Subject: CNC turret punch press for sheet-metal job shops

We sell machines to small job shops that make cabinets, panels and brackets. We need a CNC turret punch press and expect to sell 60 a year. It should cost us no more than about €95,000 to build.

The hardest single hits are a 40 mm round hole in 6 mm mild steel and a 75 mm round hole in 3 mm (shear strength 350 N/mm²). The machine must also mark and make small forms, with the depth set by program. On 1 mm sheet we want 400 strokes a minute.

Our customers own thick-turret tools: guide diameters 25.4, 47.8, 88.9 and 125.4 mm, dies 25.4, 47.6, 88.9 and 125.4 mm, tool length 209 mm, die height 30.2 mm. At least 20 tools must be loaded, and at least one must punch at any angle. Any other tool should be ready within 3 seconds.

Most sheets are 1250 x 2500 mm, up to 6 mm thick, and should be finished in one clamping. Some are 1500 x 3000 mm, up to 3 mm; these may be re-gripped once, without the operator. Both feed directions should reach 50 m/min, with holes within 0.2 mm of their place.

One person loads sheets and changes tools. The loading trolleys adjust from 850 to 1050 mm. Opening a tool guard must stop the drives within a second, and the sheet must stay gripped.

The shops are indoors, with 380 V three-phase fused at 50 A and air at 6 bar. The machine may take 7.5 x 5.5 m of floor, though sheets may swing out further. It must pass a 2.6 m high gate and weigh no more than 18 t.

The designer's answer:

**What the hardest hit asks**

Shear force is perimeter × thickness × strength. The 40 mm hole takes π × 40 × 6 × 350 = 264 kN, and the 75 mm hole 247 kN. I rate the press at 300 kN. The 6 mm sheet also sets where the force is needed: 6 mm above the die, well before the bottom of the stroke. A full 1250 x 2500 x 6 sheet weighs 147 kg, so the feed is designed for 150 kg.

**Main choices**

| Choice | Taken | Alternative | Why it loses |
|---|---|---|---|
| Frame | Closed, two columns | C-frame with the same plates | At 264 kN its column and arms open about 2.2 mm; the punch enters the die by only 2 mm |
| Frame making | Welded plate | Cast iron | A pattern 5.5 m long, for 60 a year, works against the cost aim |
| Ram drive | Servo and eccentric | Flywheel and clutch | Always makes a full stroke, so depth can't be programmed |
| | | Hydraulic cylinder | For 264 kN, 400 strokes of 10 mm at 250 bar take 42 l/min, or 18 kW, even for light marks |
| Ram motor | Lengthwise in the top beam | Upright on the housing | 2000 + 880 mm = 2.88 m; the gate is 2.6 m |
| Tool track | One circle | Two circles | The striker would have to move between them |
| Feed | Ball screws, 50 mm lead | 20 mm lead | 50 m/min needs 2500 rpm; the long screw whirls at an estimated 1800 |

With its beams' ends held rigidly, the closed frame opens about 0.3 mm. Real corners yield, so the opening must be measured. The side plates are 50 mm thick and weigh about 3.2 t each. Plates of 70 mm would add 2.6 t and take the estimated 16 t past the limit.

**Turning motor torque into 300 kN**

The eccentricity is 20 mm, which gives a 40 mm stroke. The striker starts nominally 15 mm above the tool, so the punch travels 25 mm, or a little more where the tool floats higher on its springs, and ends 2 mm inside the die. Six millimetres above the die, the crank's lever is 16.4 mm. With a friction coefficient of 0.03 in the main and big-end bushes, the hardest hit needs (264 + 12) kN × (16.4 + 0.03 × 155) mm = 5.8 kN·m; the 12 kN are the force of the stripping springs as the punch meets the sheet.

The motor peaks at 1650 N·m. An 18:72 gear pair gives 1650 × 4 × 0.98 = 6.47 kN·m. The wheel measures 370 mm over its teeth and fits between side plates 450 mm apart. A 5:1 pair of the same module would need a 460 mm wheel.

The wrist pin's bush is the most heavily loaded: 300 kN over 75 mm × 68 mm net of groove and chamfers is 59 MPa. It is therefore aluminium bronze, while the larger bushes are tin bronze. Four M30 screws hold the ram housing down on the crown plate; each carries 75 kN, or 134 MPa.

**Twenty-four tools on one circle**

At a 420 mm track radius the stations are 110 mm apart. Two of the largest dies side by side would overlap, so each largest station stands between two of the smallest. That leaves 16 mm between the recesses for their guide bushes. The count is 10, 8, 2 and 2 fixed stations from small to large, plus two rotating ones of the second size.

A servo motor turns each rotating tool through a dog and a 2:1 belt. The dog stays on the frame, and the station's tongue runs into it as the turret turns. Two motors therefore serve both stations, one for the punch and one for the die.

**Keeping punch and die in line**

One motor drives both discs through an upright shaft and two chains. This saves a second turret drive. The chains alone can't locate the tools: to hold 0.15 mm at the tool, a chain would have to stay within 0.06 mm at its sprocket. A hardened pin therefore locks each disc from its rim. The play in pin and housing, with the pin's tilt, lets a disc move up to about 0.04 mm either way at the tool. The lower disc bears on an anvil under the punch, with a 0.1 mm gap while it turns.

**Moving and holding the sheet**

The punching point is fixed and a cross beam moves the sheet. Travels are 1500 mm along the frame and 2500 mm across it. Three air clamps grip the edge with about 1.7 kN each: 603 N × 191/68. At a friction of 0.2 they hold a 147 kg sheet up to 14 m/s² along the frame, and about 10 m/s² across it, where the sheet's weight lies to one side of the clamps. They open 6.7 mm at the sheet's edge, enough for 6 mm.

For the 3000 mm sheets, two cylinders press the work onto fixed posts while the clamps shift. The tables carry brushes and balls, with the pass line at 935 mm. A flap beside the turret on each side lowers, so that one person can stand next to the tools.

**Materials and processes at 60 a year**

| Pieces | Material | Process and what it asks |
|---|---|---|
| Frame | S355; feet and arms S235 | Flame cut, welded, stress relieved; shallow seats milled afterwards |
| Ram housing, gear cover, drive stand, hubs | Ductile iron GJS-600 | Full-mould casting, no lasting pattern; stock on machined faces |
| Eccentric shaft; ram | C45; 42CrMo4 | Turned, hardened, ground |
| Gear, pinion | 20MnCr5 | Hobbed, case hardened, ground |
| Turret discs | C45 | Flame cut, turned, bored |
| Die holders | 42CrMo4 | Flame cut, ground, bored; reamed with the lower disc for dowels |
| Made punches, dies | D2 | Turned, hardened, ground; slots wire cut |
| Beam and saddles; carriage | S355; C45 | Welded and milled; milled from bar |
| Tables | S235 tube | Sawn, mitred, welded |
| Hoods, covers, cabinet | DC01, mostly 2 mm | Laser cut, folded, powder coated |

Bought parts include motors, drives, rails, ball screws, bearings, chains, cylinders, brush panels, controls and the 18 small punch assemblies. These have established makers, and 60 machines don't pay for tooling up.

**Order of assembly**

1. Weld, relieve, machine and level the frame.
2. Fit the Y rails, slide and screw.
3. Bolt in the ram guide and lower the ram unit from above.
4. Fit the anvil and lower disc, then bring in the upper disc from the side.
5. Fit the turret drive, chains and lock pins.
6. Add guards, centre tables, hold-downs and hoods.
7. Fit the beam, carriage and clamps.
8. Place the near loading table, the side tables and the cabinet, connect everything, add the far loading table and close the covers.

**Check against the brief**

| Target | Verdict |
|---|---|
| Hardest hits | Met by calculation: 264 kN to shear and up to 32 kN for the stripping springs during the cut make 296 kN, 300 kN rated; the torque is 5.8 of 6.47 kN·m |
| Programmed depth | To be tested; the servo can stop or reverse at any angle |
| 400 strokes/min | To be tested; a 100° swing in 0.15 s peaks near 222 rpm, and the shaft can run at 250. Feed steps share this time |
| 20 tools, one at any angle | Met: 24, two rotating |
| Customers' tools | Sizes met: bores, pockets and heights follow them. A punch that hits a crooked die can splinter, so the set screw that clamps each die also keys it, in a slot 8.04 mm wide. On the smallest die the slot's sides are only 1.15 mm deep, and there the screw's chamfered tip can be as thin as 7.5 mm, which leaves 0.27 mm either way. At 12 mm from the die's middle that is 1.3°, or 0.13 mm at the end of a shape 12 mm long. With 0.04 mm from each disc it makes 0.21 mm, and the dies fitted have 0.15 mm of clearance a side. The flat tip squares the die on the slot's floor as it tightens, but friction can stop it short, so each shaped die must be checked with a gauge before its first hit, and one that stands crooked must be loosened, squared and clamped again. The brief doesn't give the width of the customers' slots; narrower ones need a screw with a tip to suit |
| Tool ready in 3 s | To be tested; half a turn takes 1 s at full speed, plus acceleration and 0.2 s for the pins |
| 1250 x 2500 in one clamping | Missed in the zones at the three clamps, which need a re-grip; the travels reach the rest. To the buyer: may the machine re-grip these sheets by itself, or must parts stay clear of the clamps? |
| 1500 x 3000 with one re-grip | Travel and throat suffice; support to be tested, as the sheet can hang 640 mm past the table |
| 50 m/min | Met by drive speed: 80 along the frame, 57 across |
| Holes within 0.2 mm | To be tested |
| Trolley height | Met: 935 mm |
| One operator | To be tested |
| Guard stop, sheet gripped | Stopping time to be tested; the switches remove drive torque, and the clamps keep their air. Only the ram motor has a brake, so the drives must slow feed and turret to a stand before their torque goes, all within the second. During a re-grip only the hold-downs grip, and venting them would free the sheet and let raised pads drop. So their valve closes in its middle position when power is cut, and shuts the air in: pressed pads stand still, and each keeps 0.6 N/mm² × 1963 mm² = 1.18 kN. How long it lasts before the air leaks away is to be tested. It also stays in when the hall's air is shut off, so it must be let out by the valve's hand override before anyone works on the pads; raised ones then sink. After a stop the controller lets the pads go only when the clamps have closed |
| 50 A, 6 bar | 28 A estimated, to be measured; the cylinders are rated at 6 bar |
| Floor and gate | Gate met: 2.31 m high. Floor met by the machine alone, about 6.7 x 4.9 m, but missed with the light barriers: they must stand outside the 2 × 3 = 6 m that a 3000 mm sheet sweeps across. To the buyer: may they stand beyond the 5.5 m? Whether they fit within the 7.5 m depends on the stopping time |
| 18 t | To be weighed; estimate 16 t |
| €95,000 | Not costed; all parts and working hours must be priced before release. The welded frame, full-mould castings, single turret drive and bought units serve it |

**Trade-offs I accept**

- At the full 300 kN, 6 mm above the die, the torque need is 6.3 to 6.4 of 6.47 kN·m. There is almost no reserve for poor lubrication, so the bushes' friction must be measured before the press is sold as one of 300 kN.
- The dies fitted have 0.3 mm total clearance, which suits sheet of about 1.5 mm. Thick sheet needs dies with more.
- The two chains must be a matched pair, and each has its own tensioning shoe.
**Open floor under a sweeping sheet**

Nothing fences off the area that a moving sheet sweeps. The machine needs light barriers that stop the drives when someone steps in, yet leave the clamps and gauge pin working for loading. They stand at a distance worked out from the measured stopping time, with the start button outside them and a reset button outside on each side, since the frame hides one side from the other; they add cost and floor.

The model that follows doesn't have these barriers yet. They hold up its release, and so do the buyer's answers on the clamp zones and on the barriers' place, which aren't in yet.

design.py (build123d, millimetres) builds the pieces and their assembly, and ends with product, the parts list, where each made piece names the folder of its shop programs. Part 1 of 9:

FILE: design.py
"""CNC servo turret punch press: 300 kN, 24 stations, feed 1500 x 2500.

The machine's origin is on the floor under the punch. x runs along the frame (feed axis Y), y along the cross beam (feed axis X).
"""
from collections import defaultdict, namedtuple
from contextlib import contextmanager
from functools import partial, wraps
from itertools import groupby
from math import asin, atan, atan2, cos, degrees, dist, hypot, pi, radians, sin, sqrt, tan

from build123d import *
from build123d.topology import topo_explore_connected_faces


def polar(radius, angle, u=0, v=0):
    return u + radius * cos(radians(angle)), v + radius * sin(radians(angle))


def bolt_circle(d, count, start=0, u=0, v=0):
    return [polar(d / 2, start + 360 * k / count, u, v) for k in range(count)]


def grid(us, vs):
    return [(u, v) for u in us for v in vs]


def pm(half, middle=0):
    return middle - half, middle + half


def rectangle(us, vs, radius=0):
    return [(us[0], vs[0], radius), (us[1], vs[0], radius), (us[1], vs[1], radius), (us[0], vs[1], radius)]


# ---------------------------------------------------------------- sizes: frame
PASS_LINE = 935
FRAME_HALF, SIDE_T = 275, 50
INNER_HALF = FRAME_HALF - SIDE_T
FRAME_BOTTOM, FRAME_TOP, HEEL_Z, FRAME_CORNER = 120, 2310, 440, 110
FRAME_X, KEEL_X, END_LEAN = (-2440, 3065), (-2110, 2530), 160
END_SLOPE = END_LEAN / (FRAME_TOP - HEEL_Z)
BED_Z, CROWN_Z, THROAT_T = 700, 1515, 60
THROAT_X, THROAT_LEAN, THROAT_CORNER = (-1575, 2435), 65, 50
LIFT_HOLE, LIFT_HOLE_D = (75, 1895), 120
PORT_D, CABLE_PORT, HOSE_PORT, COLUMN_PORT = 90, (-2060, 1100), (-1740, 1565), (125, 1625)  # from the service boxes into column and top beam
HAND_HOLE_X, HAND_HOLE_Z, HAND_COVER_T = (-1905, -1690), (830, 1450), 3  # to the turret drive
HAND_COVER_HOLES = grid([sum(HAND_HOLE_X) / 2], (HAND_HOLE_Z[0] - 15, HAND_HOLE_Z[1] + 15))
SEAT_DEPTH, SEAT_CORNER = 3, 20  # the seats that are milled in the welded frame
BED_SEAT_Z, CROWN_SEAT_Z = BED_Z - SEAT_DEPTH, CROWN_Z + SEAT_DEPTH
COLUMN_X, COLUMN_T = (-1590, 2450), 25
BED_RIB_X, CROWN_RIB_X, RIB_T = (-2060, -620, 200, 1325), [480], 20
RECESS, DECK_T, END_T, END_TOP_RUN, END_COVER_Z = 10, 30, 10, 250, (460, 1500)
ROOF_Z = FRAME_TOP - RECESS
ROOF_X = (FRAME_X[0] + END_LEAN + RECESS, FRAME_X[1] - END_LEAN - RECESS)
END_TIE_DROP = (1040, 1580)
TOP_PLATE_X, LID_X = (410, ROOF_X[1] - END_TOP_RUN), (-2080, 460)
LID_T, LID_FLANGE, LID_HOLES = 3, 30, grid((-2050, 435), pm(170))
FOOT_X, FOOT_W, FOOT_HALF, FOOT_T = (-1950, 490, 2385), 320, 710, 60
GUSSET_X, GUSSET_T, JACK_Y, JACK_L, PAD_T, PAD_SEAT = 115, 35, 590, 200, 25, 6
SLUG_HOLE_D, CHUTE_D, CHUTE_WALL, LEDGE_WALL, PAD_SEAT_D = 100, 114.3, 4, 10, 48.3
SKID_X = (1000, 1107, 1665, 1778)
LEDGE_X, LEDGE, LEDGE_Z, LEDGE_END_T, BUFFER_POST_W = (340, 2735), 220, (500, 720), 50, 105
LEDGE_FACE = FRAME_HALF + LEDGE
RATING_PLATE, RATING_HOLES = (2560, 620), grid(pm(108), pm(55))
DISTRIBUTORS = (2270, 680), (2600, 535)
SHEET_T, CORNER_GAP = 2, 0.2

# ---------------------------------------------------------------- sizes: ram drive
SHAFT_Z, ECCENTRICITY, ROD_LENGTH = 1810, 20, 260
STROKE, PRESS_FORCE = 2 * ECCENTRICITY, 300_000
JOURNAL_D, ECCENTRIC_D, WRIST_D, RAM_D, BUSH_WALL, BIG_END_PLAY = 130, 180, 75, 150, 10, 0.16
MAIN_SEAT_D, BIG_END_SEAT_D, SMALL_END_SEAT_D, RAM_SEAT_D = JOURNAL_D + 2 * BUSH_WALL, ECCENTRIC_D + 2 * BUSH_WALL, WRIST_D + BUSH_WALL, RAM_D + 2 * BUSH_WALL
BIG_END_D, BIG_END_W, SMALL_END_D, SMALL_END_W, WRIST_L, CRANK_ROOM, MAIN_BUSH_L = 250, 110, 116, 80, 124, 62, 110
GUIDE_D, GUIDE_FLANGE_D, GUIDE_Z, GUIDE_RING_Z, RAM_SEAL, RAM_BUSH_Z, RAM_GROOVE_Z = 200, 270, (-200, 115), 102, (180, 15), -175, (-130, -70)
WRIST_Z = SHAFT_Z + ECCENTRICITY - ROD_LENGTH
RAM_TOP, RAM_FORK_Z, STRIKER_D, STRIKER_L, STRIKER_FLANGE_T, STRIKER_PILOT_D, STRIKER_GAP = 60, -70, 60, 80, 20, 50, 15
MODULE, PINION_TEETH, GEAR_TEETH, BACKLASH, GEAR_X, GEAR_SEAT_D, GEAR_KEY = 5, 18, 72, 0.2, (-290, -210), 110, (70, 28, 10, 6.4)  # key: long, wide, deep in shaft and hub
PINION_Z, GEAR_ROOM_D, GEAR_WALL_X = MODULE * (PINION_TEETH + GEAR_TEETH) / 2, MODULE * (GEAR_TEETH + 2) + 20, GEAR_X[1] + 5
PINION_SHOULDER_X, PINION_SEAL_X, PINION_BOSS_X, PINION_KEYWAY = (-345, GEAR_X[1] + 12), (-386, -374), GEAR_WALL_X + 45, rectangle(pm(9), (20, 36.5), 2.5)
GEAR_WEB, GEAR_WEB_HOLES = [(170, 40), (180, 15), (290, 15), (300, 40)], bolt_circle(235, 4, 45)
CASE_X, CASE_HALF, CASE_TOP, CAP_D, CAP_FLANGE_D, CAP_RING_X, COVER_T, MOTOR_FACE_X = (-315, 170), 218, 190, 230, 310, 150, 25, -450
CASE_FOOT, CASE_FOOT_HALF, CASE_FOOT_T, GUIDE_RELIEF = CROWN_Z + THROAT_T - SEAT_DEPTH - SHAFT_Z, 205, 60, 39
GASKET_T, CASE_LID, CASE_LID_T = 0.5, rectangle(pm(104), pm(190), 30), 10
COVER_X, SHAFT_NOSE_X, SPOT_FACE, CAST_FILLET = CASE_X[0] - GASKET_T, GEAR_X[0] - 20, (26, 1), 6
CASE_HOLES, CASE_LID_HOLES, CASE_EYES = grid(pm(135), pm(170)), grid(pm(85), pm(130)), ((-235, 345), (138, CASE_TOP))
GUIDE_HOLES, STRIKER_HOLES, CAP_HOLES = bolt_circle(236, 6, 30), bolt_circle(90, 4, 45), bolt_circle(270, 6)
GEAR_COVER_HOLES = [*grid(pm(170), [-185]), (0, -214), *grid(pm(192), [120]), *grid(pm(110), [315])]
GEAR_COVER_DOWELS, RAM_MOTOR_HOLES, RAM_MOTOR_L = [(195, -115), (-195, 160)], bolt_circle(400, 4, 45), 750

# ---------------------------------------------------------------- sizes: oil circuit
G1_4, G1_2, G3_4 = (13.16, 1.337), (20.96, 1.814), (26.44, 1.814)  # ISO 228 pipe threads: diameter, pitch
UNION_L, OIL_WAY_D, OIL_FEED_X, OIL_DRAIN_Z, OIL_OUTLET, SHAFT_DRAIN = 20, 6, CRANK_ROOM + MAIN_BUSH_L / 2, -155, (100, -148), (32, 0)
OIL_UNIT_X, OIL_UNIT_HOLES, OIL_SUPPLY_PORT, OIL_RETURN_PORT, OIL_SWITCH, OIL_PORT_Z = 340, grid(pm(135), pm(125)), (110, 70), (110, 0), (-135, -40), 250
OIL_SUPPLY_MOUNTS, OIL_SUPPLY_WAY, OIL_RETURN_WAY = [(-1350, 1800), (-1150, 2000)], [(-700, 190, 2230), (-300, 170, 2240), (-150, 70, 2170)], [(-1000, 110, 1630)]
LUBRICATOR_AT, LUBRICATOR_HOLES, LUBE_PORT_X, LUBE_PORTS = (-1995, 1500), grid(pm(55), [0]), 80, grid((45, 80), [-55])
NIPPLE_D, NIPPLE_PITCH, NIPPLE_Z, DISTRIBUTOR_T, LUBE_UNION_L = 9, 14, -28, 16, 6
Y_DISTRIBUTOR, X_DISTRIBUTOR_X, LEDGE_OIL_HOLES = (306, 76), 17, grid([2255], pm(55))
MIST_OILER, MIST_OILER_HOLES, MIST_INLET, MIST_OUTLET = (-343, 1390), grid(pm(20), [0]), (0, 40, 0), (0, 68, -35)
MIST_WAY_D, MIST_UNION_Z, MIST_UNION_L, PUNCH_VENT_D, PUNCH_VENT_Z = 5, 42, 16, 3, 130

# ---------------------------------------------------------------- sizes: turret
TRACK_R, DISC_R, DISC_T, STATIONS = 420, 530, 80, 2 * "RABADABCBABA"
STATION_PITCH, ROTATING = 360 / len(STATIONS), [k for k, size in enumerate(STATIONS) if size == "R"]
TURRET_X, TURRET_GAP, HOLDER_T, DIE_H = -TRACK_R, 22, 32, 30.2
UPPER_Z, LOWER_Z = PASS_LINE + TURRET_GAP, PASS_LINE - 45 - DISC_T
Tool = namedtuple("Tool", "guide die body point stem head slug thread")  # thick turret stations A to D; R is a B tool that rotates
TOOLS = {"A": Tool(25.4, 25.4, 16, 8, 12, 28, 16, (12, 1.25)), "B": Tool(47.8, 47.6, 32, 20, 25, 52, 35, (16, 1.5)), "R": Tool(47.8, 47.6, 32, 28, 25, 52, 35, (16, 1.5)),
         "C": Tool(88.9, 88.9, 55, 40, 40, 85, 55, (24, 1.5)), "D": Tool(125.4, 125.4, 92, 75, 40, 85, 93, (24, 1.5))}
BLADE_W, POINT_Z, POINT_ROOT, DIE_CLEARANCE, DIE_LAND, DIE_RELIEF, STRIPPER_CLEARANCE = 5, (1, 22), 3, 0.3, 5, 3, 0.5
GUIDE_BUSH_WALL, BUSH_COLLAR, BUSH_KEYWAY, TOOL_KEY_D, TOOL_KEY_X, TOOL_KEY_Z = 7, (4, 6), (5, 2.5), 8, (13, 27), 60
SLEEVE_KEYWAY, PUNCH_KEYWAY_X, PUNCH_KEYWAY_Z = (TOOL_KEY_D + 0.04, TOOL_KEY_X[1] + 0.3), TOOL_KEY_X[0] - 0.3, (50, 115)
TOOL_L, GUIDE_L, COLLAR_T, HEAD_T, STRIPPER_T, PUNCH_SHOULDER, LIFTER_OUT, LIFTER_TURN, LIFTER_POCKET = 209, 135, 8, 20, 6, 110, 19, 30, (16.5, 44)
LIFTER_L, STRIP_SPRING_L = GUIDE_L - COLLAR_T - DISC_T, TOOL_L - HEAD_T - GUIDE_L
STRIKER_Z = UPPER_Z + TOOL_L + STRIKER_GAP
HOLDER_R, HOLDER_SCREW_Z, KEY_HOLE_D, DIE_FLOOR, DIE_PLAY, DIE_SCREW_DROP, DIE_SLOT_DEEP = (340, 505), 20, 18, PASS_LINE - DIE_H - LOWER_Z - DISC_T, 0.02, 9, 1.8
HOLDER_TOOLS, HOLDER_END = STATIONS[1:ROTATING[1]], 4.2  # a holder lies between the rotating stations; degrees past its end dies
HOLDER_HOLES = [polar(HOLDER_R[0] + 15, a) for a in (30, 120)] + [polar(HOLDER_R[1] - 15, a) for a in (7.5, 67.5, 142.5)]
HOLDER_DOWELS, HOLDER_DOWEL_DEEP = [polar(TRACK_R, a) for a in (7.5, 142.5)], 31
DIE_SCREW_Z, DIE_SCREW_L, DIE_THREAD_L, DIE_LUG_X = 24, 20, 24, 25
HUB_D, HUB_FLANGE_D, SPINDLE_D, TAPER_SEAT_D, TAPER_W = 200, 285, 100, 149.97, 32
SPINDLE_FLANGE_T, SPINDLE_SCREW_Z, SPINDLE_LAND_D, SPINDLE_PILOT_L, SHIELD_T = 30, 13, 120, 10, 0.5
HUB_HOLES, SPINDLE_HOLES, SPINDLE_DOWELS = bolt_circle(250, 6, 30), bolt_circle(240, 6, 30), bolt_circle(240, 2)
DISC_EYES, DISC_BRUSH_R, DISC_BRUSH_HOLES = bolt_circle(420, 3, 90), 335, bolt_circle(560, 3, 30)
LOWER_BEARING_Z, UPPER_BEARING_Z, SPROCKET_Z = (745, 845), (985, 1203), (759, 1242)
CHAIN_PITCH, CHAIN_ROLLER, SPROCKET_T, SMALL_TEETH, LARGE_TEETH = 19.05, 12.07, 11, 19, 57  # ISO 606 12B-1
DRIVE_X, STAND_H, STAND_FACE, PILLOW_H, PILLOW_Z = -1806, 740, -79.2, 49.2, (150, 470)
STAND_X, STAND_HALF, STAND_T, REDUCER_SEAT_D, PILLOW_HOLES = (-180, 90), 100, 20, 130, grid(pm(68.5), PILLOW_Z)
STAND_HOLES, STAND_SLOT, REDUCER_HOLES = grid((-140, 50), pm(120)), (45, 14.5), bolt_circle(165, 4, 45)
STAND_SLOTS = [(x + 8, y) for x, y in STAND_HOLES]  # 23 of take-up: more than the two links by which a worn chain is shortened
JACK_BLOCK_X, JACK_BLOCK_T, JACK_SCREW_Z, JACK_SCREW_L = 100, 20, 11, 55
SHOE_L, SHOE_R, SHOE_FOOT_T, SHOE_TRAVEL, SHOE_SCREW_Y = 80, 80, 12, 30, (-165, -145)
SHOE_HOLES = grid(SHOE_SCREW_Y, [z + SPROCKET_T / 2 for z in SPROCKET_Z])
DRIVE_SHAFT_D, DRIVE_SHAFT_Z, DRIVE_KEY, DRIVE_KEY_Z = 40, (45, STAND_H - 85), (36, 12, 5, 3.3), STAND_H - 108
GUARD_X, GUARD_Z, GUARD_HOLES, GUARD_GAP, HUB_NECK_D = (-1530, -228), (1213, 1542), grid((-1200, -330), [1530]), 4, 185
SKIRT_X, SKIRT_Z, SKIRT_HOLES, PIN_HOSE_X = (COLUMN_X[0], LEDGE_X[0] - 2), (665, 892), grid((-1540, -540, 290), [680]), -1200
SILL_W, SILL_T, SILL_HOLES = 90, 10, grid([-1515], pm(200))
LOCK_X, LOCK_L, LOCK_HALF, LOCK_STROKE, LOCK_NOSE_D, LOCK_BUSH_D, LOCK_BUSH_L = TURRET_X - DISC_R - 10, 170, 42, 30, 25, 35, 25
LOCK_HOLES, LOCK_SEAT_L, LOCK_PIN_D, LOCK_SLOT_X, LOCK_WEB_HALF, LOCK_POST_Y = grid((-110, -25), pm(32)), LOCK_BUSH_L + 0.5, 40, (12 - LOCK_L, -120), 16, (5, 95)
INDEX_X, INDEX_BUSH_L, SLEEVE_D, SLEEVE_SEAT_D, PULLEY_SHAFT_D, PULLEY_SEAT_D = -170, 70, 80, 95, 25, 46
PULLEY_Z, BELT_TRACK_Z, BELT_GROOVE_D, END_PLAY = (5, 31), (7, 29), 5.2, {SLEEVE_D: 0.1, PULLEY_SHAFT_D: 2.8}
CIRCLIPS = {SLEEVE_D: (76.5, 2.5, 89), PULLEY_SHAFT_D: (23.9, 1.2, 30)}  # DIN 471: groove, thickness, outside
BELT_PITCH, SLEEVE_TEETH, PULLEY_TEETH = 8, 44, 22  # 8M; the bored centres stretch the belt of 608 by 0.6, which is its tension
TONGUE_PLAY = 0.04  # in the dog: 0.05 degrees either way at the tool
TONGUE_Z, TONGUE_H, TONGUE_W, DOG_L, DOG_GAP, DOG_KEYWAY, DOG_SCREW_Z, INDEX_SHAFT_D = (783, 1187), 12, 8, 42, 8, (5, 9.3), 22, 14
INDEX_FACE_Z = (TONGUE_Z[0] + TONGUE_H - 2 - DOG_L - DOG_GAP, TONGUE_Z[1] - TONGUE_H + 2 + DOG_L + DOG_GAP)
INDEX_MOTOR_HOLES, INDEX_MOUNT_HOLES = bolt_circle(52, 4, 45), grid(pm(45), pm(55))
ANVIL_HOLES = bolt_circle(184, 4, 45)
HOLD_DOWN, HOLD_DOWN_Z, HOLD_DOWN_STROKE, HOLD_DOWN_ARM_T = (140, 430), 1102, 80, 25
HOLD_DOWN_D, HOLD_DOWN_PAD_L, ANVIL_ARM_Z, ANVIL_ARM_T, ANVIL_STUD_L, TOMMY_HOLE = 36, 52, 655, 40, 24, (10, 100)
ISO50_HOLES, ROD_OUT, ROD_SOCKET_L = grid(pm(23.25), pm(23.25)), 37, 42  # ISO 15552, bore 50

# ---------------------------------------------------------------- sizes: feed
SHEET_EDGE_X, Y_TRAVEL, X_TRAVEL, CARRIAGE_Y = 1400, 1500, 2500, -960
Y_RANGE, X_RANGE = (-SHEET_EDGE_X, Y_TRAVEL - SHEET_EDGE_X), pm(X_TRAVEL / 2, -CARRIAGE_Y)
RAIL_PITCH, Y_RAIL_L, X_RAIL_L, Y_RAIL, X_RAIL, RAIL_PAD_Y = 80, 2400, 3100, (34, 29), (28, 26), (-40, 50)
Y_RAIL_X, Y_RAIL_Y, Y_RAIL_Z, Y_BLOCK_X, Y_BLOCK_H = LEDGE_X[1] + LEDGE_END_T - Y_RAIL_L / 2, 440, 760, (1880, 2577), 48
Y_BLOCK_L, Y_BLOCK_HOLES, X_BLOCK_HOLES, BLOCK_UNION_DROP = 112, grid(pm(31), pm(41)), grid(pm(20), pm(20)), 8  # flange block 35, square block 30
SADDLE_X, SADDLE_Z, SADDLE_T, SADDLE_FOOT_T = (1800, 2632), (828, 925), 40, 20
SOLE_Y, SOLE_HOLES = 58, grid((1850, 2075, 2440), pm(39))
YOKE_X, BUFFER_Y, BUFFER_Z, BUFFER_L = (2000, 2060), 335, 835, 100
SCREW_H, SCREW_LEAD, Y_SCREW_X, X_SCREW_Y, X_SCREW_X, FEED_MOTOR_FACE = 95, 50, (450, 2230), (-1310, 1420), 1975, 205
Y_SCREW_Z = BED_SEAT_Z + SCREW_H
END_BEARING, END_BEARING_X = {"Y": "6208", "X": "3208"}, -18  # two rows hold the long X screw's end straight: it whirls at 1800 rpm, and runs at 1140
NUT_D, NUT_HOUSING_L, NUT_HOUSING_HALF, SERVO_SPIGOT_D, HOUSING_FOOT_Z = 75, 100, 60, 114.3, 25 - SCREW_H
NUT_FLANGE_D, NUT_FLANGE_T, NUT_HOLES, BEARING_CAP_HOLES = 110, 18, [polar(46.5, a) for a in (30, 150, 210, 330)], bolt_circle(105, 4, 45)
DRIVE_HOUSING_HOLES, SUPPORT_HOLES, SERVO_HOLES = grid((85, 155), pm(68)), grid([-10], pm(72)), bolt_circle(200, 4, 45)
BEARING_WALL_Z, SUPPORT_TOP, SUPPORT_SEAT_D, SUPPORT_SEAT_X = 68, 52, 80, -20
HOUSING_OIL_PORT, SUPPORT_OIL_PORT = (45, 0, BEARING_WALL_Z), (-26, 0, SUPPORT_TOP)
BEAM_X, BEAM_Y, BEAM_Z, BEAM_WALL, STRIP_T = (1800, 2100), (-1640, 2190), (950, 1070), 10, 12
WING_PLAN, WING_TOP, WING_T = [(0, -800), (395, -495), (395, -340), (0, -340)], (1045, 1000), 5
TOP_RAIL_X, FRONT_RAIL_Z, X_BLOCK_H, X_BLOCK_L, SLIDE_HALF = 1842, 1025, 45, 98, 280
X_BLOCK_Y = pm(SLIDE_HALF - X_BLOCK_L / 2)
CARRIAGE_X, CARRIAGE_T, CARRIAGE_HALF, CARRIAGE_Z = BEAM_X[0] - STRIP_T - X_BLOCK_H, 25, 1050, (945, 1085)
CARRIAGE_RIB_H, CARRIAGE_RIB_Z, LOWER_RIB_Y, UPPER_RIB_Y, BUMPER_X, BUMPER_GAP = 50, 38, pm(950), (190, 640), (17, 38), 16
SLIDE_Z, SLIDE_T, NUT_SEAT_DEEP, NUT_SEAT = BEAM_Z[1] + STRIP_T + X_BLOCK_H, 20, 4, rectangle((35, 150), (0, NUT_HOUSING_L), 8.5)
RISER_HOLES, NUT_FOOT_HOLES, NUT_FOOT_T = grid([-CARRIAGE_T / 2], (-240, -80, 80, 240)), grid((76, 114), (15, 85)), 29
CARRIAGE_COVER_HOLES, COVER_WEB_X, HOSE_SHELF_Z = grid([-10], (-980, -360, 360, 980)), -31, 76
MANIFOLD_AT, MANIFOLD_PORTS, CLAMP_TIE_Y, WEB_TIE_Z, SHELF_TIE_X, SHELF_TIE_Y = (-1025, -12), (-27, -9, 9, 27), (-840, -620), 25, -14, (-855, -150, 855)
MANIFOLD_HOLES = grid([MANIFOLD_AT[0]], pm(39, MANIFOLD_AT[1]))
DOVETAIL_NECK, DOVETAIL_DEEP, DOVETAIL_ANGLE, DOVETAIL_PLAY = 64, 17, 60, 0.2
CLAMP_Y, CLAMP_HALF, JAW_HALF, JAW_PIVOT, FLOAT_PIVOT, JAW_TAIL = (-1005, 0, 1005), 40, 25, (64, 12), (298, 22), (255, 31)
JAW_TEETH_X, JAW_TOOTH = (-5.5, -2.5, 0.5, 3.5), 1.2
JAW_SOLE, JAW_NOSE_X, FLOAT_PLAY, FLOAT_SIDE_PLAY = 1, -20, 0.03, 0.08
JAW_Z, SLIDE_SHOULDER_Z, BRIDGE_Z, CLAMP_PORT, CLAMP_SPRING_N = 3.5, 38, 44, (0, 18, 70), 30
CLAMP_CYLINDER_Z, CLAMP_CYLINDER_HOLES, CLAMP_STROKE = 55, [(-19, -19), (19, 19)], 20  # ISO 21287, bore 40
BEAM_COVER = [(2100, 1072), (2078, 1280), (1795, 1280), (1795, 1180)]
COVER_JOINT_Y, COVER_RIB_Y, COVER_NOSE, COVER_KNEE_Z, COVER_SLANT, COVER_SCREW_Y = (-150, 870), (-1200, 1500), 295, 1093, 160, 125
COVER_RIB_HOLES = [(-22, y + dy) for y in COVER_JOINT_Y + COVER_RIB_Y for dy in pm(55)]
X_STOP_L, X_STOP_SEAT, X_BUFFER_L, X_BUFFER_HALF = 30, 19, 50, 34
X_STOP_Y, BUMPER_Y = X_RAIL_L / 2 + X_BUFFER_L + X_STOP_L / 2, (SLIDE_HALF + 2, (X_RAIL_L - X_TRAVEL) / 2)  # the carriage meets a buffer with its blocks 20 from the rail's end
X_STOP_HOLES = grid(pm(X_STOP_Y), pm(20, FRONT_RAIL_Z))

# ---------------------------------------------------------------- sizes: seats in bed and crown
BED_SEATS = [rectangle(xs, pm(half), SEAT_CORNER) for xs, half in (((DRIVE_X - 205, DRIVE_X + JACK_BLOCK_X - 2), 165), ((TURRET_X - 170, 130), 170),
                                                                   (pm(45, Y_SCREW_X[0] - 10), 110), ((Y_SCREW_X[1] - 20, COLUMN_X[1] + 25), 110))]
CASE_SEAT = rectangle((CASE_X[0] - 20, CASE_X[1] + 20), pm(CASE_FOOT_HALF + 5), SEAT_CORNER)
CROWN_SEATS = [(GUIDE_FLANGE_D + 20, (0, 0)), (HUB_FLANGE_D + 20, (TURRET_X, 0))]

# ---------------------------------------------------------------- sizes: tables
TABLE_Z, TUBE_W, TUBE_H, TUBE_WALL, LEG, LEG_Z, INSERT_RIM = 900, 50, 90, 4, 90, 105, 4
TUBE_Z = TABLE_Z - TUBE_H / 2
PANEL_T, PANEL_MARGIN, TUFT_H, TUFT_W, TUFT_PITCH = 12, 100, 24, 9, 36
PANEL_SLOT = (13, 6.6)  # takes up the scatter and the growth of a long board
BALL_UNIT_D, BALL_STRIP = 45, (20, 3)  # the strip that carries a row of balls lies under the panel
LOAD_X, LOAD_Y, LOAD_SEAM_Y, BRUSH_END_X, SEAM_SCREW_X = (-135, 2180), (545, 2360), 1755, 1450, 12
LOAD_LEG_X, LOAD_LEG_Y, LOAD_BALL_X = (455, 1890), (1000, 2315), (220, 585, 950, 1315)
SIDE_X, SIDE_Y, FLAP_Y = (-2200, -145), (1285, 2415), (715, 1280)
SIDE_LEG_X, SIDE_LEG_Y, SIDE_BALL_X = (-1550, -250), (1530, 2370), (-1720, -1200, -680, -220)
TURRET_TABLE_X, TURRET_TABLE_Y, CENTRE_X, CENTRE_HALF, CENTRE_TUBE_Y = (-1545, 370), (540, 710), (375, 2200), 375, 180
TURRET_BALL_X, TURRET_BALL_Y, FRONT_BALL = (-1490, -1090), 320, (230, 180)
DECK_ARM_X, DECK_ARM_Y, DECK_ARM_T, DECK_POSTS, DECK_PLATE_T = (-1450, -850, -220), [640], 20, [(300, 200)], 6
CENTRE_POST_X = (410, 2215)
ROLLER_X, ROLLER_D, ROLLER_OUT, ROLLER_Z = (-125, 1190), 45, 34, 880
TABLE_BUTTON_X, TABLE_BUTTON_Z, BUTTON_HOLE, DEVICE_DEEP = (1878, 1948, 2015, 2090), 855, 22.3, 55
GAUGE_PIN = (1250, -2255)
LOAD_CROSS_X, STRAP_AT, STRAP_T = (LOAD_LEG_X[0], 950), (LOAD_X[0] + TUBE_W / 2, 2200), 10
CLAMP_SENSOR = (340, 112)
TIE_Z, TIE_WALL, FISH_PLATE_Y, FISH_HOLES = 590, 8, (945, LEDGE_FACE + 100), grid(pm(55), [0])
FLAP_HINGE, FLAP_HINGE_X, FLAP_ANGLE = (1282.5, 785), (-1900, -450), 85
LUG_T, HINGE_LUG_GAP, CLEVIS_GAP = 15, 1.5, 16  # room for welded lugs of plate as rolled
STRETCHER_X, STRETCHER_Z, LIFT_X, LIFT_FOOT, LIFT_EYE = (-1595, -150), 360, (-1440, -370), (2140, 400), (1000, 740)
LIFT_LENGTH, LIFT_LEVER, STRETCHER_PLATE_T = dist(LIFT_FOOT, LIFT_EYE), 120, 10  # the lever is shortest with the flap up
STRETCHER_Y = SIDE_LEG_Y[1] - (LEG + TUBE_W) / 2 - STRETCHER_PLATE_T

# ---------------------------------------------------------------- sizes: guards and cabinet
HOOD_HALF, HOOD_Z, HOOD_KNEE_Z, HOOD_END_X, HOOD_BEVEL, HOOD_LIP = 605, (1030, 1755), 1565, (222, 383), 40, 35
HOOD_LEFT_X, HOOD_SEAM_X, HOOD_HINGE_Y, HOOD_HINGE_X, DOOR_GAP = -1500, -860, 370, -260, 3
WINDOW_Z, END_WINDOW_Z, END_WINDOW_HALF, PANE_T, PANE_LAP = (1118, 1570), (1122, 1440), 205, 6, 20
HANDLE_X, HANDLE_Z, HANDLE_L = -380, 1088, 550
HINGE_L, KNUCKLE_D, KNUCKLES, THROAT_PANEL_HOLES = 1100, 8, 11, grid([340], pm(170))
STRUT_FOOT, STRUT_EYE, STRUT_STROKE, STRUT_W, DOOR_RIB_T, DOOR_RIB_DEEP = (-10, -115), (-205, -470), 200, 20, 6, 45  # about the door's hinge
STRUT_LENGTH = dist(STRUT_FOOT, STRUT_EYE)
BOX_X, BOX_Z, BOX_FACE, BOX_SLOPE, BOX_DOOR_Z, BOX_LATCH = (-2056, -1502), (720, 1760), 702, 0.13, 945, (-1670, 1175)
BOX_LUGS, BOX_LUG_HALF, BOX_HINGE_Z = ((-1800, 1650), (-1910, 765)), 195, (-130, -680)
CABINET_AT, CABINET_W, CABINET_D, CABINET_H, CABINET_R = (-3040, -1530, 110), 1080, 970, 1940, 45
CONSOLE_X, CONSOLE_D, PANEL_X, PANEL_Z, SCREEN_AT = (-538, 255), 48, (-370, 210), (1085, 1717), (-100, 1455)
CONSOLE_BUTTON_X, CONSOLE_BUTTON_Z, CONSOLE_LATCH, CABINET_STOP = (-220, -155, -80, -5), 1210, (185, 918), (280, 1290)
SHELF_X, SHELF_Z, SHELF_D = (-440, 230), 1075, 220
CASTORS, EYE_BOLTS, EYE_BOLT_TURN = grid(pm(470), (80, 890)), grid(pm(470), (90, 860)), 150
ROOF_UNIT_AT, ROOF_UNIT_HOLES = (70, 455), grid(pm(380), pm(180))
REAR_OPENING_X, REAR_OPENING_Z, DOOR_SEAL_W, DOOR_SEAL_T = pm(520), (65, 1860), 12, 3
REAR_DOOR_W, REAR_DOOR_Z, REAR_DOOR_AJAR, CABINET_HINGE_Z = 536, (45, 1880), 70, (230, 1690)
HOOD_DOOR_OPENS, CONSOLE_OPENS, BOX_DOOR_OPENS, REAR_DOOR_OPENS = 114, 197, {"near": 125, "far": 237}, {"left": 265, "right": 90}
PEDAL_AT, PEDAL_TURN = (1477, -2430, 0), 14

# ---------------------------------------------------------------- sizes: inside the cabinet
PLATE_Y, PLATE_T, PLATE_Z, PLATE_PORT_Z = 520, 3, (330, 1800), 1720
DIN_X, DIN_Z, DIN_HOLES, END_CLAMP_W = (-435, 530), 1450, grid((-365, 105, 505), [0]), 9.5
DUCT_X, DUCT_END_X, DUCT_Z, DUCT_HALF, DUCT_DEEP = -480, (320, 500), (1290, 1610), 30, 80
Device = namedtuple("Device", "x wide high deep poles")
RAIL_DEVICES = {"Oil starter": Device(-400, 45, 150, 150, 3), "Earth terminals": Device(-315, 60, 70, 75, 5), "Drive breaker": Device(-235, 54, 90, 78, 3),
                "Drive contactor": Device(-160, 70, 115, 135, 3), "Control breaker": Device(-90, 36, 90, 78, 2), "Power supply": Device(-25, 60, 130, 130, 3),
                "Supply terminals": Device(55, 62, 70, 75, 10), "Safety relay": Device(145, 45, 100, 120, 8), "Controller": Device(250, 110, 130, 110, 2)}
DRIVE_Z, DRIVE_DEEP, DRIVE_SOCKET_Y = (700, 1150), 270, 150
DRIVES = {"Ram drive": (-205, 250), "Axis drive": (30, 200), "Index drive": (200, 120)}  # place, width
WELL_AT, WELL_W, WELL_H, WELL_LEDGE, MAINS_GLAND, MAIN_SWITCH, DOOR_STUD = (0, PLATE_Y + DRIVE_SOCKET_Y), 200, 122, 5, (140, 165), (300, 1400), (-420, 1150)
WALL_MOUNT, DOOR_MOUNT_Z = (150, 1750), 1350
TIE_BRIDGES = {"oil": [(-400, 1000), (-400, 700)], "signals": [(420, 1100), (420, 750)], "mains": [(-360, 560), (-470, 1000)], "stop": [(-100, 1720), (420, 1720)]}
BOARD_X, BOARD, BOARD_T, BOARD_Y = 425, (180, 107.5), 1.6, 20
Plug = namedtuple("Plug", "ref at nets")
VALVES, STOP_IN, STOP_OUT = ["PINS", "HOLD_DOWN", "CLAMPS", "GAUGE", "MIST"], ["STOP_A2", "STOP_B2"], ["STOP_A3", "STOP_B3"]
FIELD_INPUTS = ["PINS_IN", "PINS_OUT", "HOLD_DOWNS_UP", "CLAMP_SEEN", "GAUGE_PIN", "AIR_OK", "X_HOME", "Y_HOME", "WARP", "PEDAL", "START", "HOLD"]
INPUTS, OUTPUTS = [*FIELD_INPUTS, "KEY", "READY", "OIL_OK", "LUBE_OK"], [*VALVES, "OIL_PUMP", "LUBE", "LAMP"]
BOARD_PLUGS = {"cabinet": Plug("J1", (-64, -42), ["+24V", "0V", "+24V_SAFE", "OIL_PUMP", "READY", *STOP_IN, *STOP_OUT]),
               "console": Plug("J2", (-26, -42), ["+24V", "HOLD", "KEY", "LAMP"]),
               "valves": Plug("J3", (-20, 40), ["+24V", "0V", "+24V_SAFE", *VALVES, *FIELD_INPUTS, *STOP_IN, *STOP_OUT]),
               "oil": Plug("J4", (35, 42), ["+24V", "OIL_OK"]), "lubricator": Plug("J5", (65, 42), ["+24V", "LUBE", "0V", "LUBE_OK"]),
               "controller": Plug("J6", (33, -38), ["+24V_IO", "0V", *(f"IN_{net}" for net in INPUTS), *(f"OUT_{net}" for net in OUTPUTS)])}

# ---------------------------------------------------------------- sizes: ways of the harnesses
CONDUIT_HOLE_X, BOX_OUTLET_X, BOX_OUTLET_Z, BOX_HOLE_D, GROMMET_D, AIR_INLET = 120, 490, 1680, 63.5, 50, (-90, -125)
CABLE_RAIL_W, CABLE_RAIL_T, CABLE_RAIL_L, TIE_PITCH, LOW_RAIL, HOOD_RAIL, CROSS_RAIL_Z = 50, 4, 1550, 50, (-725, 420), (-675, 1600), (1075, 1550)
RAM_CABLE_PORT, INDEX_PORT, Y_MOTOR_PORT, LEDGE_OUTLET_X, FRAME_STUD = (-60, 2210), (-170, 500), (2640, 472), 2215, (-1960, 880)
SENSOR_Z, SENSOR_TAIL, FLAG_HALF, FLAG_T, BRACKET_FOOT, DOOR_SWITCH, DOOR_SWITCH_OUT, FLAP_SWITCH = 155, 30, 24, 5, 100, (230, 1700), 280, (690, 868)
X_HOME, X_HOME_Z, WARP_Y, WARP_LIMIT = (TOP_RAIL_X + 33, -1480), 35, 590, 16  # a sheet that rises higher than the limit stops the feed
WARP_Z = PASS_LINE + WARP_LIMIT - TABLE_Z + DECK_PLATE_T
VALVE_PORT_X, VALVE_PORT_Z, VALVE_DEEP, SIDE_SOCKET_X = range(-55, 56, 22), (-95, -120, -150, -175), 60, -80
SIDE_SOCKETS = dict(zip(("FAR_FLAP", "FAR_WARP", "X_HOME", "NEAR_FLAP", "NEAR_WARP", "CLAMP_SEEN"), grid([32], range(-170, -40, 25))))
Chain = namedtuple("Chain", "wide high radius pitch slit bundle lower upper tail")  # lower, upper: the straight lengths with both feeds at 0
CHAINS = {"Y": Chain(36, 30, 100, 46, 11, 21, 750, 100, 115), "X": Chain(24, 20, 48, 30, 7.5, 13, 1125, 165, 25)}
CHAIN_WALL, CHAIN_CHEEK, CHAIN_UNION_Z, CHAIN_LUG_L, CHAIN_HOLES, CHAIN_BRACKET_HOLES = 2.5, 3, 15, 40, grid((-50, -25), [-12]), grid(pm(12, 5), [15])
CHAIN_ELBOWS = {"oil": (4, -5.5, -29), "air": (8, -12.5, -42)}  # hose diameter, its height in the X chain, place of its union
Y_CHAIN_X, Y_CHAIN_Y, Y_CHAIN_Z = 1550, Y_RAIL_Y + SADDLE_T / 2 + CHAIN_LUG_L + CHAIN_CHEEK + CHAINS["Y"].wide / 2, 650
X_CHAIN_X, X_CHAIN_Y = X_SCREW_X + NUT_HOUSING_HALF + CHAIN_CHEEK + CHAINS["X"].wide / 2, 35
TROUGH_T, TROUGH_X, TROUGH_TIE_X, TIE_MOUNT_H, HOSE_GROMMET, HOSE_GROMMET_D = 3, (-950, 900), (-900, -350), 7, (-450, 38), 20
LEDGE_OUTLET_D, BEAM_PORT_D, BEAM_INLET, BEAM_OUTLETS = 90, 40, (1965, 530), [(1865, 1990), (X_CHAIN_X, 170), (1855, 1610), (1940, -1400)]
CYLINDER_PORT_Y, FEED_SOCKET, TURRET_SOCKET, INDEX_SOCKET, RAM_SOCKET = 45, (210, 108), (-112, 335), (42, -185), (30 - RAM_MOTOR_L, -40, 195)

# ---------------------------------------------------------------- sizes: ways of the cables and hoses that lie in the open
PEDAL_CABLE = [(1765, -1150, 570), (1705, -1200, 310), (1565, -1250, 125), (1490, -1395, 30), (1615, -1525, 6), (1770, -1525, 6), (1880, -1370, 6), (1790, -1245, 6),
               (1575, -1215, 6), (1405, -1340, 6), (1335, -1550, 6), (1325, -1870, 20), (1395, -2100, 40)]
TABLE_CABLES = [[(2255, -450, 320), (2140, -520, 250), (2050, -550, 305), (2125, -555, 445), (2200, -560, 595), (2205, -570, 750)],
                [(2095, -575, 750), (2085, -575, 485), (1980, -590, 305), (1830, -600, 240), (1650, -610, 330), (1570, -620, 465), (1490, -630, 730)],
                [(2235, -440, 335), (2140, -500, 275), (2075, -535, 315), (2145, -540, 435), (2180, -545, 590), (2165, -552, 750)],
                [(2060, -595, 750), (2070, -600, 505), (1960, -620, 340), (1785, -640, 260), (1635, -660, 300), (1510, -680, 430), (1445, -690, 730)]]
OIL_LINES = [[(1955, -510, 700), (2080, -510, 685), (2150, -510, 590), (2225, -510, 575)], [(2335, -380, 370), (2460, -440, 360), (2565, -490, 410)]]
LEDGE_OIL_TIE_X = range(450, 1801, 450)
FLAP_AIR_HOSE = [(200, -400, 300), (230, -620, 70), (110, -800, 5), (20, -1000, 5), (100, -1370, 5), (60, -1680, 5), (-220, -1860, 5), (-420, -2150, 30), (-500, -2370, 210),
                 (-450, -2440, 480)]
FLAP_PORT_X, FLAP_PORTS, LIFT_PORT_Y, LIFT_TIE_ROD = -85, grid([-8], range(-28, 29, 14)), (72, 568), 36
STRETCHER_TIE_X, TIE_HOLE_D = ([-850, LIFT_X[0] + 130], [LIFT_X[1] - 130]), 10
MAINS_CABLE = [(-2915, -1520, 12), (-2930, -1635, 12), (-2960, -1800, 12), (-3145, -1825, 12), (-3280, -1680, 12), (-3560, -1640, 12)]
CABINET_CONDUIT = [(-2860, -840, 30), (-2600, -800, 29), (-2300, -740, 50), (-2120, -560, 350)]

# ---------------------------------------------------------------- materials and finishes
S235, S355, DC01, C45, ALLOY = "mild steel S235", "structural steel S355", "steel DC01", "steel C45", "alloy steel 42CrMo4"
IRON, BRONZE, TOOL_STEEL, BEARING_STEEL, GEAR_STEEL = "ductile iron GJS-600", "bronze CuSn12", "tool steel D2", "bearing steel 100Cr6", "case-hardening steel 20MnCr5"
HARD_BRONZE, SHEET_ALUMINIUM, GASKET = "bronze CuAl10", "aluminium 5052-H32", "aramid paper"
WHITE, SLATE, GREY = "#dcddd6 paint", "#34454a paint", "#d3d5d6 paint"
SWITCHGEAR = "#e4e4df plastic"
STEEL, BLACKED, ALUMINIUM, BLACK, SMOKED, BRISTLE = "steel", "blackened steel", "aluminium", "black plastic", "#0d1715 plastic", "#1a2422 plastic"

# ---------------------------------------------------------------- features
# A place across an axis is (y, z) for "X", (x, z) for "Y" and (x, y) for "Z"; a span is (from, to) along it.
WAY = {"X": Vector(1, 0, 0), "Y": Vector(0, 1, 0), "Z": Vector(0, 0, 1)}
CUT, CENTRE = Mode.SUBTRACT, [(0, 0)]
catalogue, threads, threads_in_hand = {}, {}, []


def piece(name, **entry):
    """Enters a piece in the parts list, with the threads that its function draws."""
    catalogue[name] = entry

    def enter(function):
        @wraps(function)
        def build():
            threads_in_hand.clear()
            shape = function()
            threads[name] = list(threads_in_hand)
            return shape
        return build
    return enter


def made(name, material, finish, **more):
    return piece(name, folder=name.lower().replace(" ", "_"), material=material, finish=finish, **more)


def bought(name, sold_as, finish=STEEL, grams=None, **more):
    return piece(name, bought=sold_as, finish=finish, **({"grams": grams} if grams else {}), **more)


def point(axis, u, v, w):
    return {"X": (w, u, v), "Y": (u, w, v), "Z": (u, v, w)}[axis]


def across(axis, w):
    return {"X": Plane.YZ.offset(w), "Y": Plane.XZ.offset(-w), "Z": Plane.XY.offset(w)}[axis]


def shifted(spots, du=0, dv=0):
    return [(u + du, v + dv, *rest) for u, v, *rest in spots]


def length(span):
    return abs(span[1] - span[0])


def middle(span):
    return (span[0] + span[1]) / 2


def block(xs, ys, zs, mode=Mode.ADD):
    with Locations((middle(xs), middle(ys), middle(zs))):
        Box(length(xs), length(ys), length(zs), mode=mode)


def prism(axis, outline, span, mode=Mode.ADD):
    """Extrudes an outline of corners (u, v) or (u, v, radius)."""
    with BuildSketch(across(axis, min(span))) as sketch:
        Polygon(*[corner[:2] for corner in outline], align=None)
        for u, v, *radius in outline:
            if any(radius):
                fillet(sketch.vertices().sort_by_distance((u, v, 0))[0], radius[0])
    extrude(sketch.sketch, length(span), dir=WAY[axis], mode=mode)


def boss(axis, d, span, at=CENTRE, mode=Mode.ADD):
    with BuildSketch(across(axis, min(span))) as sketch:
        with Locations(*at):
            Circle(d / 2)
    extrude(sketch.sketch, length(span), dir=WAY[axis], mode=mode)


def bore(axis, d, span, at=CENTRE):
    boss(axis, d, span, at, CUT)


def oblong(axis, size, span, at=CENTRE, turn=0, mode=Mode.ADD):
    with BuildSketch(across(axis, min(span))) as sketch:
        with Locations(*at):
            SlotOverall(*size, rotation=turn)
    extrude(sketch.sketch, length(span), dir=WAY[axis], mode=mode)


COARSE = {4: 0.7, 5: 0.8, 6: 1, 8: 1.25, 10: 1.5, 12: 1.75, 14: 2, 16: 2, 20: 2.5, 24: 3, 30: 3.5, 48: 5}


def threaded(axis, d, span, at=CENTRE, pitch=None, male=False):
    """Lists a thread on a round that is drawn already."""
    threads_in_hand.extend({"male": male, "d": d, "pitch": pitch or COARSE[d], "from": point(axis, u, v, span[0]), "to": point(axis, u, v, span[1])} for u, v in at)


def thread(axis, d, span, at=CENTRE, pitch=None, male=False):
    boss(axis, d, span, at, Mode.ADD if male else CUT)
    threaded(axis, d, span, at, pitch, male)


def pipe_thread(axis, size, span, at=CENTRE, male=False):
    thread(axis, size[0], span, at, size[1], male)


def slanted_holes(d, depth, mouths, inward):
    with Locations(*[Plane(mouth, z_dir=inward).location for mouth in mouths]):
        Cylinder(d / 2, 2 * depth, mode=CUT)


def turned(axis, profile, mode=Mode.ADD):
    """Revolves a closed profile of (diameter, place along the axis)."""
    corners = [point(axis, d / 2, 0, w) for d, w in profile]
    revolve(Face(Wire.make_polygon(corners)), Axis((0, 0, 0), WAY[axis]), mode=mode)


def stepped(axis, start, steps, inside=0, mode=Mode.ADD):
    """A stepped round from start on; each step is (diameter, where it ends)."""
    profile = [(inside, start)]
    for d, end in steps:
        profile += [(d, profile[-1][1]), (d, end)]
    turned(axis, [*profile, (inside, profile[-1][1])], mode)


def round_body(axis, start, outside, inside=0, edge=1, root=0):
    """A turned piece. outside is a list of steps; inside is another, or one bore. edge chamfers its corners and root rounds its outer shoulders."""
    def stairs(steps):
        return [Vector(d / 2, w) for (d, end), begin in zip(steps, [start, *(end for _, end in steps)]) for w in (begin, end)]
    outer = stairs(outside)
    corners = outer + stairs(inside if isinstance(inside, list) else [(inside, outside[-1][1])])[::-1]
    radial = Vector(point(axis, 1, 0, 0))
    with BuildSketch(Plane((0, 0, 0), radial, radial.cross(WAY[axis]))) as sketch:
        Polygon(*[(corner.X, corner.Y) for corner in corners], align=None)
        for k, corner in enumerate(corners):
            before, after = corner - corners[k - 1], corners[(k + 1) % len(corners)] - corner
            room, vertex = min(before.length, after.length), sketch.vertices().sort_by_distance(corner)[0]
            if before.cross(after).Z < 0:
                if root and k < len(outer) and room > 2 * root + edge:
                    fillet(vertex, root)
            elif edge and corner.X and room > 1.4:
                chamfer(vertex, edge if room > 2.4 * edge else 0.5)
    revolve(sketch.sketch, Axis((0, 0, 0), WAY[axis]))


def groove(axis, floor_d, mouth_d, span):
    beyond = mouth_d + (0.2 if mouth_d > floor_d else -0.2)
    turned(axis, [corner[:2] for corner in rectangle((floor_d, beyond), span)], CUT)


def undercut(axis, d, shoulder, way):
    """The relief between a seat and its shoulder; the seat lies toward way."""
    groove(axis, d - 0.6, d, (shoulder, shoulder + 3 * way))


def thread_end(axis, d, pitch, shoulder, end):
    """Threads the last step of a shaft, with a relief at its shoulder."""
    relief = shoulder + round(2.4 * pitch) * (1 if end > shoulder else -1)
    groove(axis, round(d - 1.5 * pitch, 1), d + 4, (shoulder, relief))
    threaded(axis, d, (relief, end), pitch=pitch, male=True)


def o_ring_groove(axis, d, at):
    groove(axis, d - 8, d, pm(3.3, at))


def cast_fillets(part):
    """Rounds the hollow edges that the last feature made."""
    def hollow(edge):
        normals = [Face(face).normal_at(edge @ 0.5) for face in topo_explore_connected_faces(edge, part.part)]
        apart = normals[0] - normals[-1]
        return apart.length > 0.3 and part.part.is_inside(edge @ 0.5 + apart * 0.3)
    fillet(part.edges(Select.NEW).filter_by(hollow), CAST_FILLET)


def box_tube(axis, us, vs, wall, span):
    prism(axis, rectangle(us, vs, 1.5 * wall), span)
    prism(axis, rectangle((us[0] + wall, us[1] - wall), (vs[0] + wall, vs[1] - wall), wall / 2), span, CUT)


def folded(axis, line, t, ends, radius=None, inset=0):
    """Sheet with parallel bends. It lies to the left of line, inset from it; ends is one span along the axis, or one for each corner, and so is radius."""
    radii = radius if isinstance(radius, tuple) else [radius or t] * len(line)
    ends = ends if isinstance(ends[0], tuple) else [ends] * len(line)
    corners = [Vector(*point(axis, u, v, 0)) for u, v in line]
    normal = across(axis, 0).z_dir
    runs = [(b - a).normalized() for a, b in zip(corners, corners[1:])]
    turns = [0, *(atan2(a.cross(b).dot(normal), a.dot(b)) for a, b in zip(runs, runs[1:])), 0]
    centres = [r + t + inset if turn > 0 else inset - r for r, turn in zip(radii, turns)]
    setbacks = [centre * tan(turn / 2) for centre, turn in zip(centres, turns)]
    flats = []
    for k, run in enumerate(runs):
        full, left = (corners[k + 1] - corners[k]).length, normal.cross(run)
        edges = [(corners[k] + run * s + left * inset, [a + (b - a) * s / full for a, b in zip(ends[k], ends[k + 1])]) for s in (setbacks[k], full - setbacks[k + 1])]
        (a, first), (b, last) = edges
        outline = [a + WAY[axis] * first[0], b + WAY[axis] * last[0], b + WAY[axis] * last[1], a + WAY[axis] * first[1]]
        if flats:
            foot, before, side = flats[-1]
            low, high = (foot + WAY[axis] * w for w in (max(before[0], first[0]), min(before[1], first[1])))
            bend_axis = Axis(foot + side * (centres[k] - inset), normal * (1 if turns[k] > 0 else -1))
            revolve(Face(Wire.make_polygon([low, high, high + side * t, low + side * t])), bend_axis, abs(degrees(turns[k])))
        extrude(Face(Wire.make_polygon(outline)), t, dir=left)
        flats.append((b, last, left))

def pan(corners, rim_z, t, radius, open_last=False, relief=0):
    """Sheet with an upright wall folded from each side, as far as rim_z; corners are on its outer skin. Ears close the corners for welding."""
    corners = [Vector(corner) for corner in corners]
    count, centre, way = len(corners), sum(corners, Vector()) / len(corners), Vector(0, 0, 1 if rim_z > corners[0].Z else -1)
    runs = [(corners[(k + 1) % count] - corner).normalized() for k, corner in enumerate(corners)]
    inward, upward = ([(v - run * v.dot(run)).normalized() for v, run in zip(vs, runs)] for vs in ([centre - corner for corner in corners], [way] * count))
    opening, normal = [radians(a.get_angle(b)) for a, b in zip(inward, upward)], (upward[0] - inward[0] * upward[0].dot(inward[0])).normalized()
    walls = range(count - open_last)
    setbacks = [(radius + t) / tan(opening[k] / 2) if k in walls else t / 2 for k in range(count)]
    skins = [t / sin(opening[k]) if k in walls else -CORNER_GAP for k in range(count)]

    def meet(k, by, other, other_by):
        start = corners[k] + inward[k] * by
        return start + runs[k] * ((other_by - (start - corners[other]).dot(inward[other])) / runs[k].dot(inward[other]))
    floor = [meet(k, setbacks[k], k - 1, setbacks[k - 1]) for k in range(count)]
    extrude(Face(Wire.make_polygon(floor)), t, dir=normal)
    for k in walls:
        a, b, out = floor[k] + runs[k] * relief, floor[(k + 1) % count] - runs[k] * relief, (upward[k] * inward[k].dot(upward[k]) - inward[k]).normalized()
        revolve(Face(Wire.make_polygon([a, b, b + normal * t, a + normal * t])), Axis(a + normal * (radius + t), out.cross(normal)), 180 - degrees(opening[k]))
        edges = []
        for end, other in ((a, k - 1), (b, (k + 1) % count)):
            foot, corner = end + normal * (radius + t) + out * radius, meet(k, skins[k], other, skins[other] + CORNER_GAP)
            edges.append([foot, Vector(corner.X, corner.Y, foot.Z) + way * radius, Vector(corner.X, corner.Y, rim_z)])
        extrude(Face(Wire.make_polygon(edges[0] + edges[1][::-1])), t, dir=out)


def plate(axis, outline, span, holes=()):
    """A flat piece; holes are (diameter, places)."""
    with BuildPart() as part:
        prism(axis, outline, span)
        for d, spots in holes:
            bore(axis, d, span, spots)
    return part.part


def sleeve(axis, outside, inside, span):
    with BuildPart() as part:
        stepped(axis, span[0], [(outside, span[1])], inside)
    return part.part


def free_bore(inside, outside, tight):
    """A bush's bore before it is pressed in: the interference closes it to inside."""
    return inside + round(tight * inside / outside, 2)


def flanged_bush(axis, outside, inside, long, flange_d, flange_t):
    """Pressed in from 0 to -long."""
    tight = 0.06
    round_body(axis, -long, [(outside + tight, 0), (flange_d, flange_t)], free_bore(inside, outside, tight))
    undercut(axis, outside, 0, -1)


def gear_teeth(teeth, span, turn):
    """Involute spur teeth of 20 degrees about X."""
    pitch_r = MODULE * teeth / 2
    base_r, root_r, tip_r = pitch_r * cos(radians(20)), pitch_r - 1.25 * MODULE, pitch_r + MODULE

    def half_angle(r):
        roll = sqrt(max((r / base_r) ** 2 - 1, 0))
        return degrees((pi * MODULE - BACKLASH) / (4 * pitch_r) + tan(radians(20)) - radians(20) - roll + atan(roll))
    start_r = max(base_r, root_r)
    flank = [start_r + (tip_r - start_r) * (k / 5) ** 1.5 for k in range(6)]
    with BuildSketch(across("X", span[0])) as sketch:
        with BuildLine():
            for k in range(teeth):
                a, root = turn + 360 * k / teeth, half_angle(start_r)
                for side in (-1, 1):
                    Spline(*[polar(r, a + side * half_angle(r)) for r in flank])
                    if root_r < base_r:
                        Line(polar(root_r, a + side * root), polar(base_r, a + side * root))
                ThreePointArc(polar(tip_r, a - half_angle(tip_r)), polar(tip_r, a), polar(tip_r, a + half_angle(tip_r)))
                ThreePointArc(polar(root_r, a + root), polar(root_r, a + 180 / teeth), polar(root_r, a + 360 / teeth - root))
        make_face()
        fillet([corner for corner in sketch.vertices() if hypot(corner.X, corner.Y) < root_r + 0.01], (0.5 if root_r < base_r else 0.35) * MODULE)
    extrude(sketch.sketch, length(span), dir=WAY["X"])


def rail_holes(long):
    count = int((long - 40) // RAIL_PITCH) + 1
    return [RAIL_PITCH * (k - (count - 1) / 2) for k in range(count)]


# ---------------------------------------------------------------- standard parts
CAP_HEAD = {4: (7, 3), 5: (8.5, 4), 6: (10, 5), 8: (13, 6), 10: (16, 8), 12: (18, 10), 16: (24, 14), 30: (45, 22)}
BUTTON_HEAD = {4: (7.6, 2.2, 2.5), 5: (9.5, 2.75, 3), 6: (10.5, 3.3, 4), 8: (14, 4.4, 5)}
HEXAGON = {12: (18, 7.5, 10.8), 20: (30, 12.5, 18), 48: (75, 30, 38)}


def hexagon(flats):
    return bolt_circle(flats / cos(radians(30)), 6)


def make_cap_screw(d, long):
    head, key = CAP_HEAD[d]
    with BuildPart() as part:
        stepped("Z", -long, [(d, 0), (head, d)])
        prism("Z", hexagon(key), (0.45 * d, d), CUT)
    return part.part
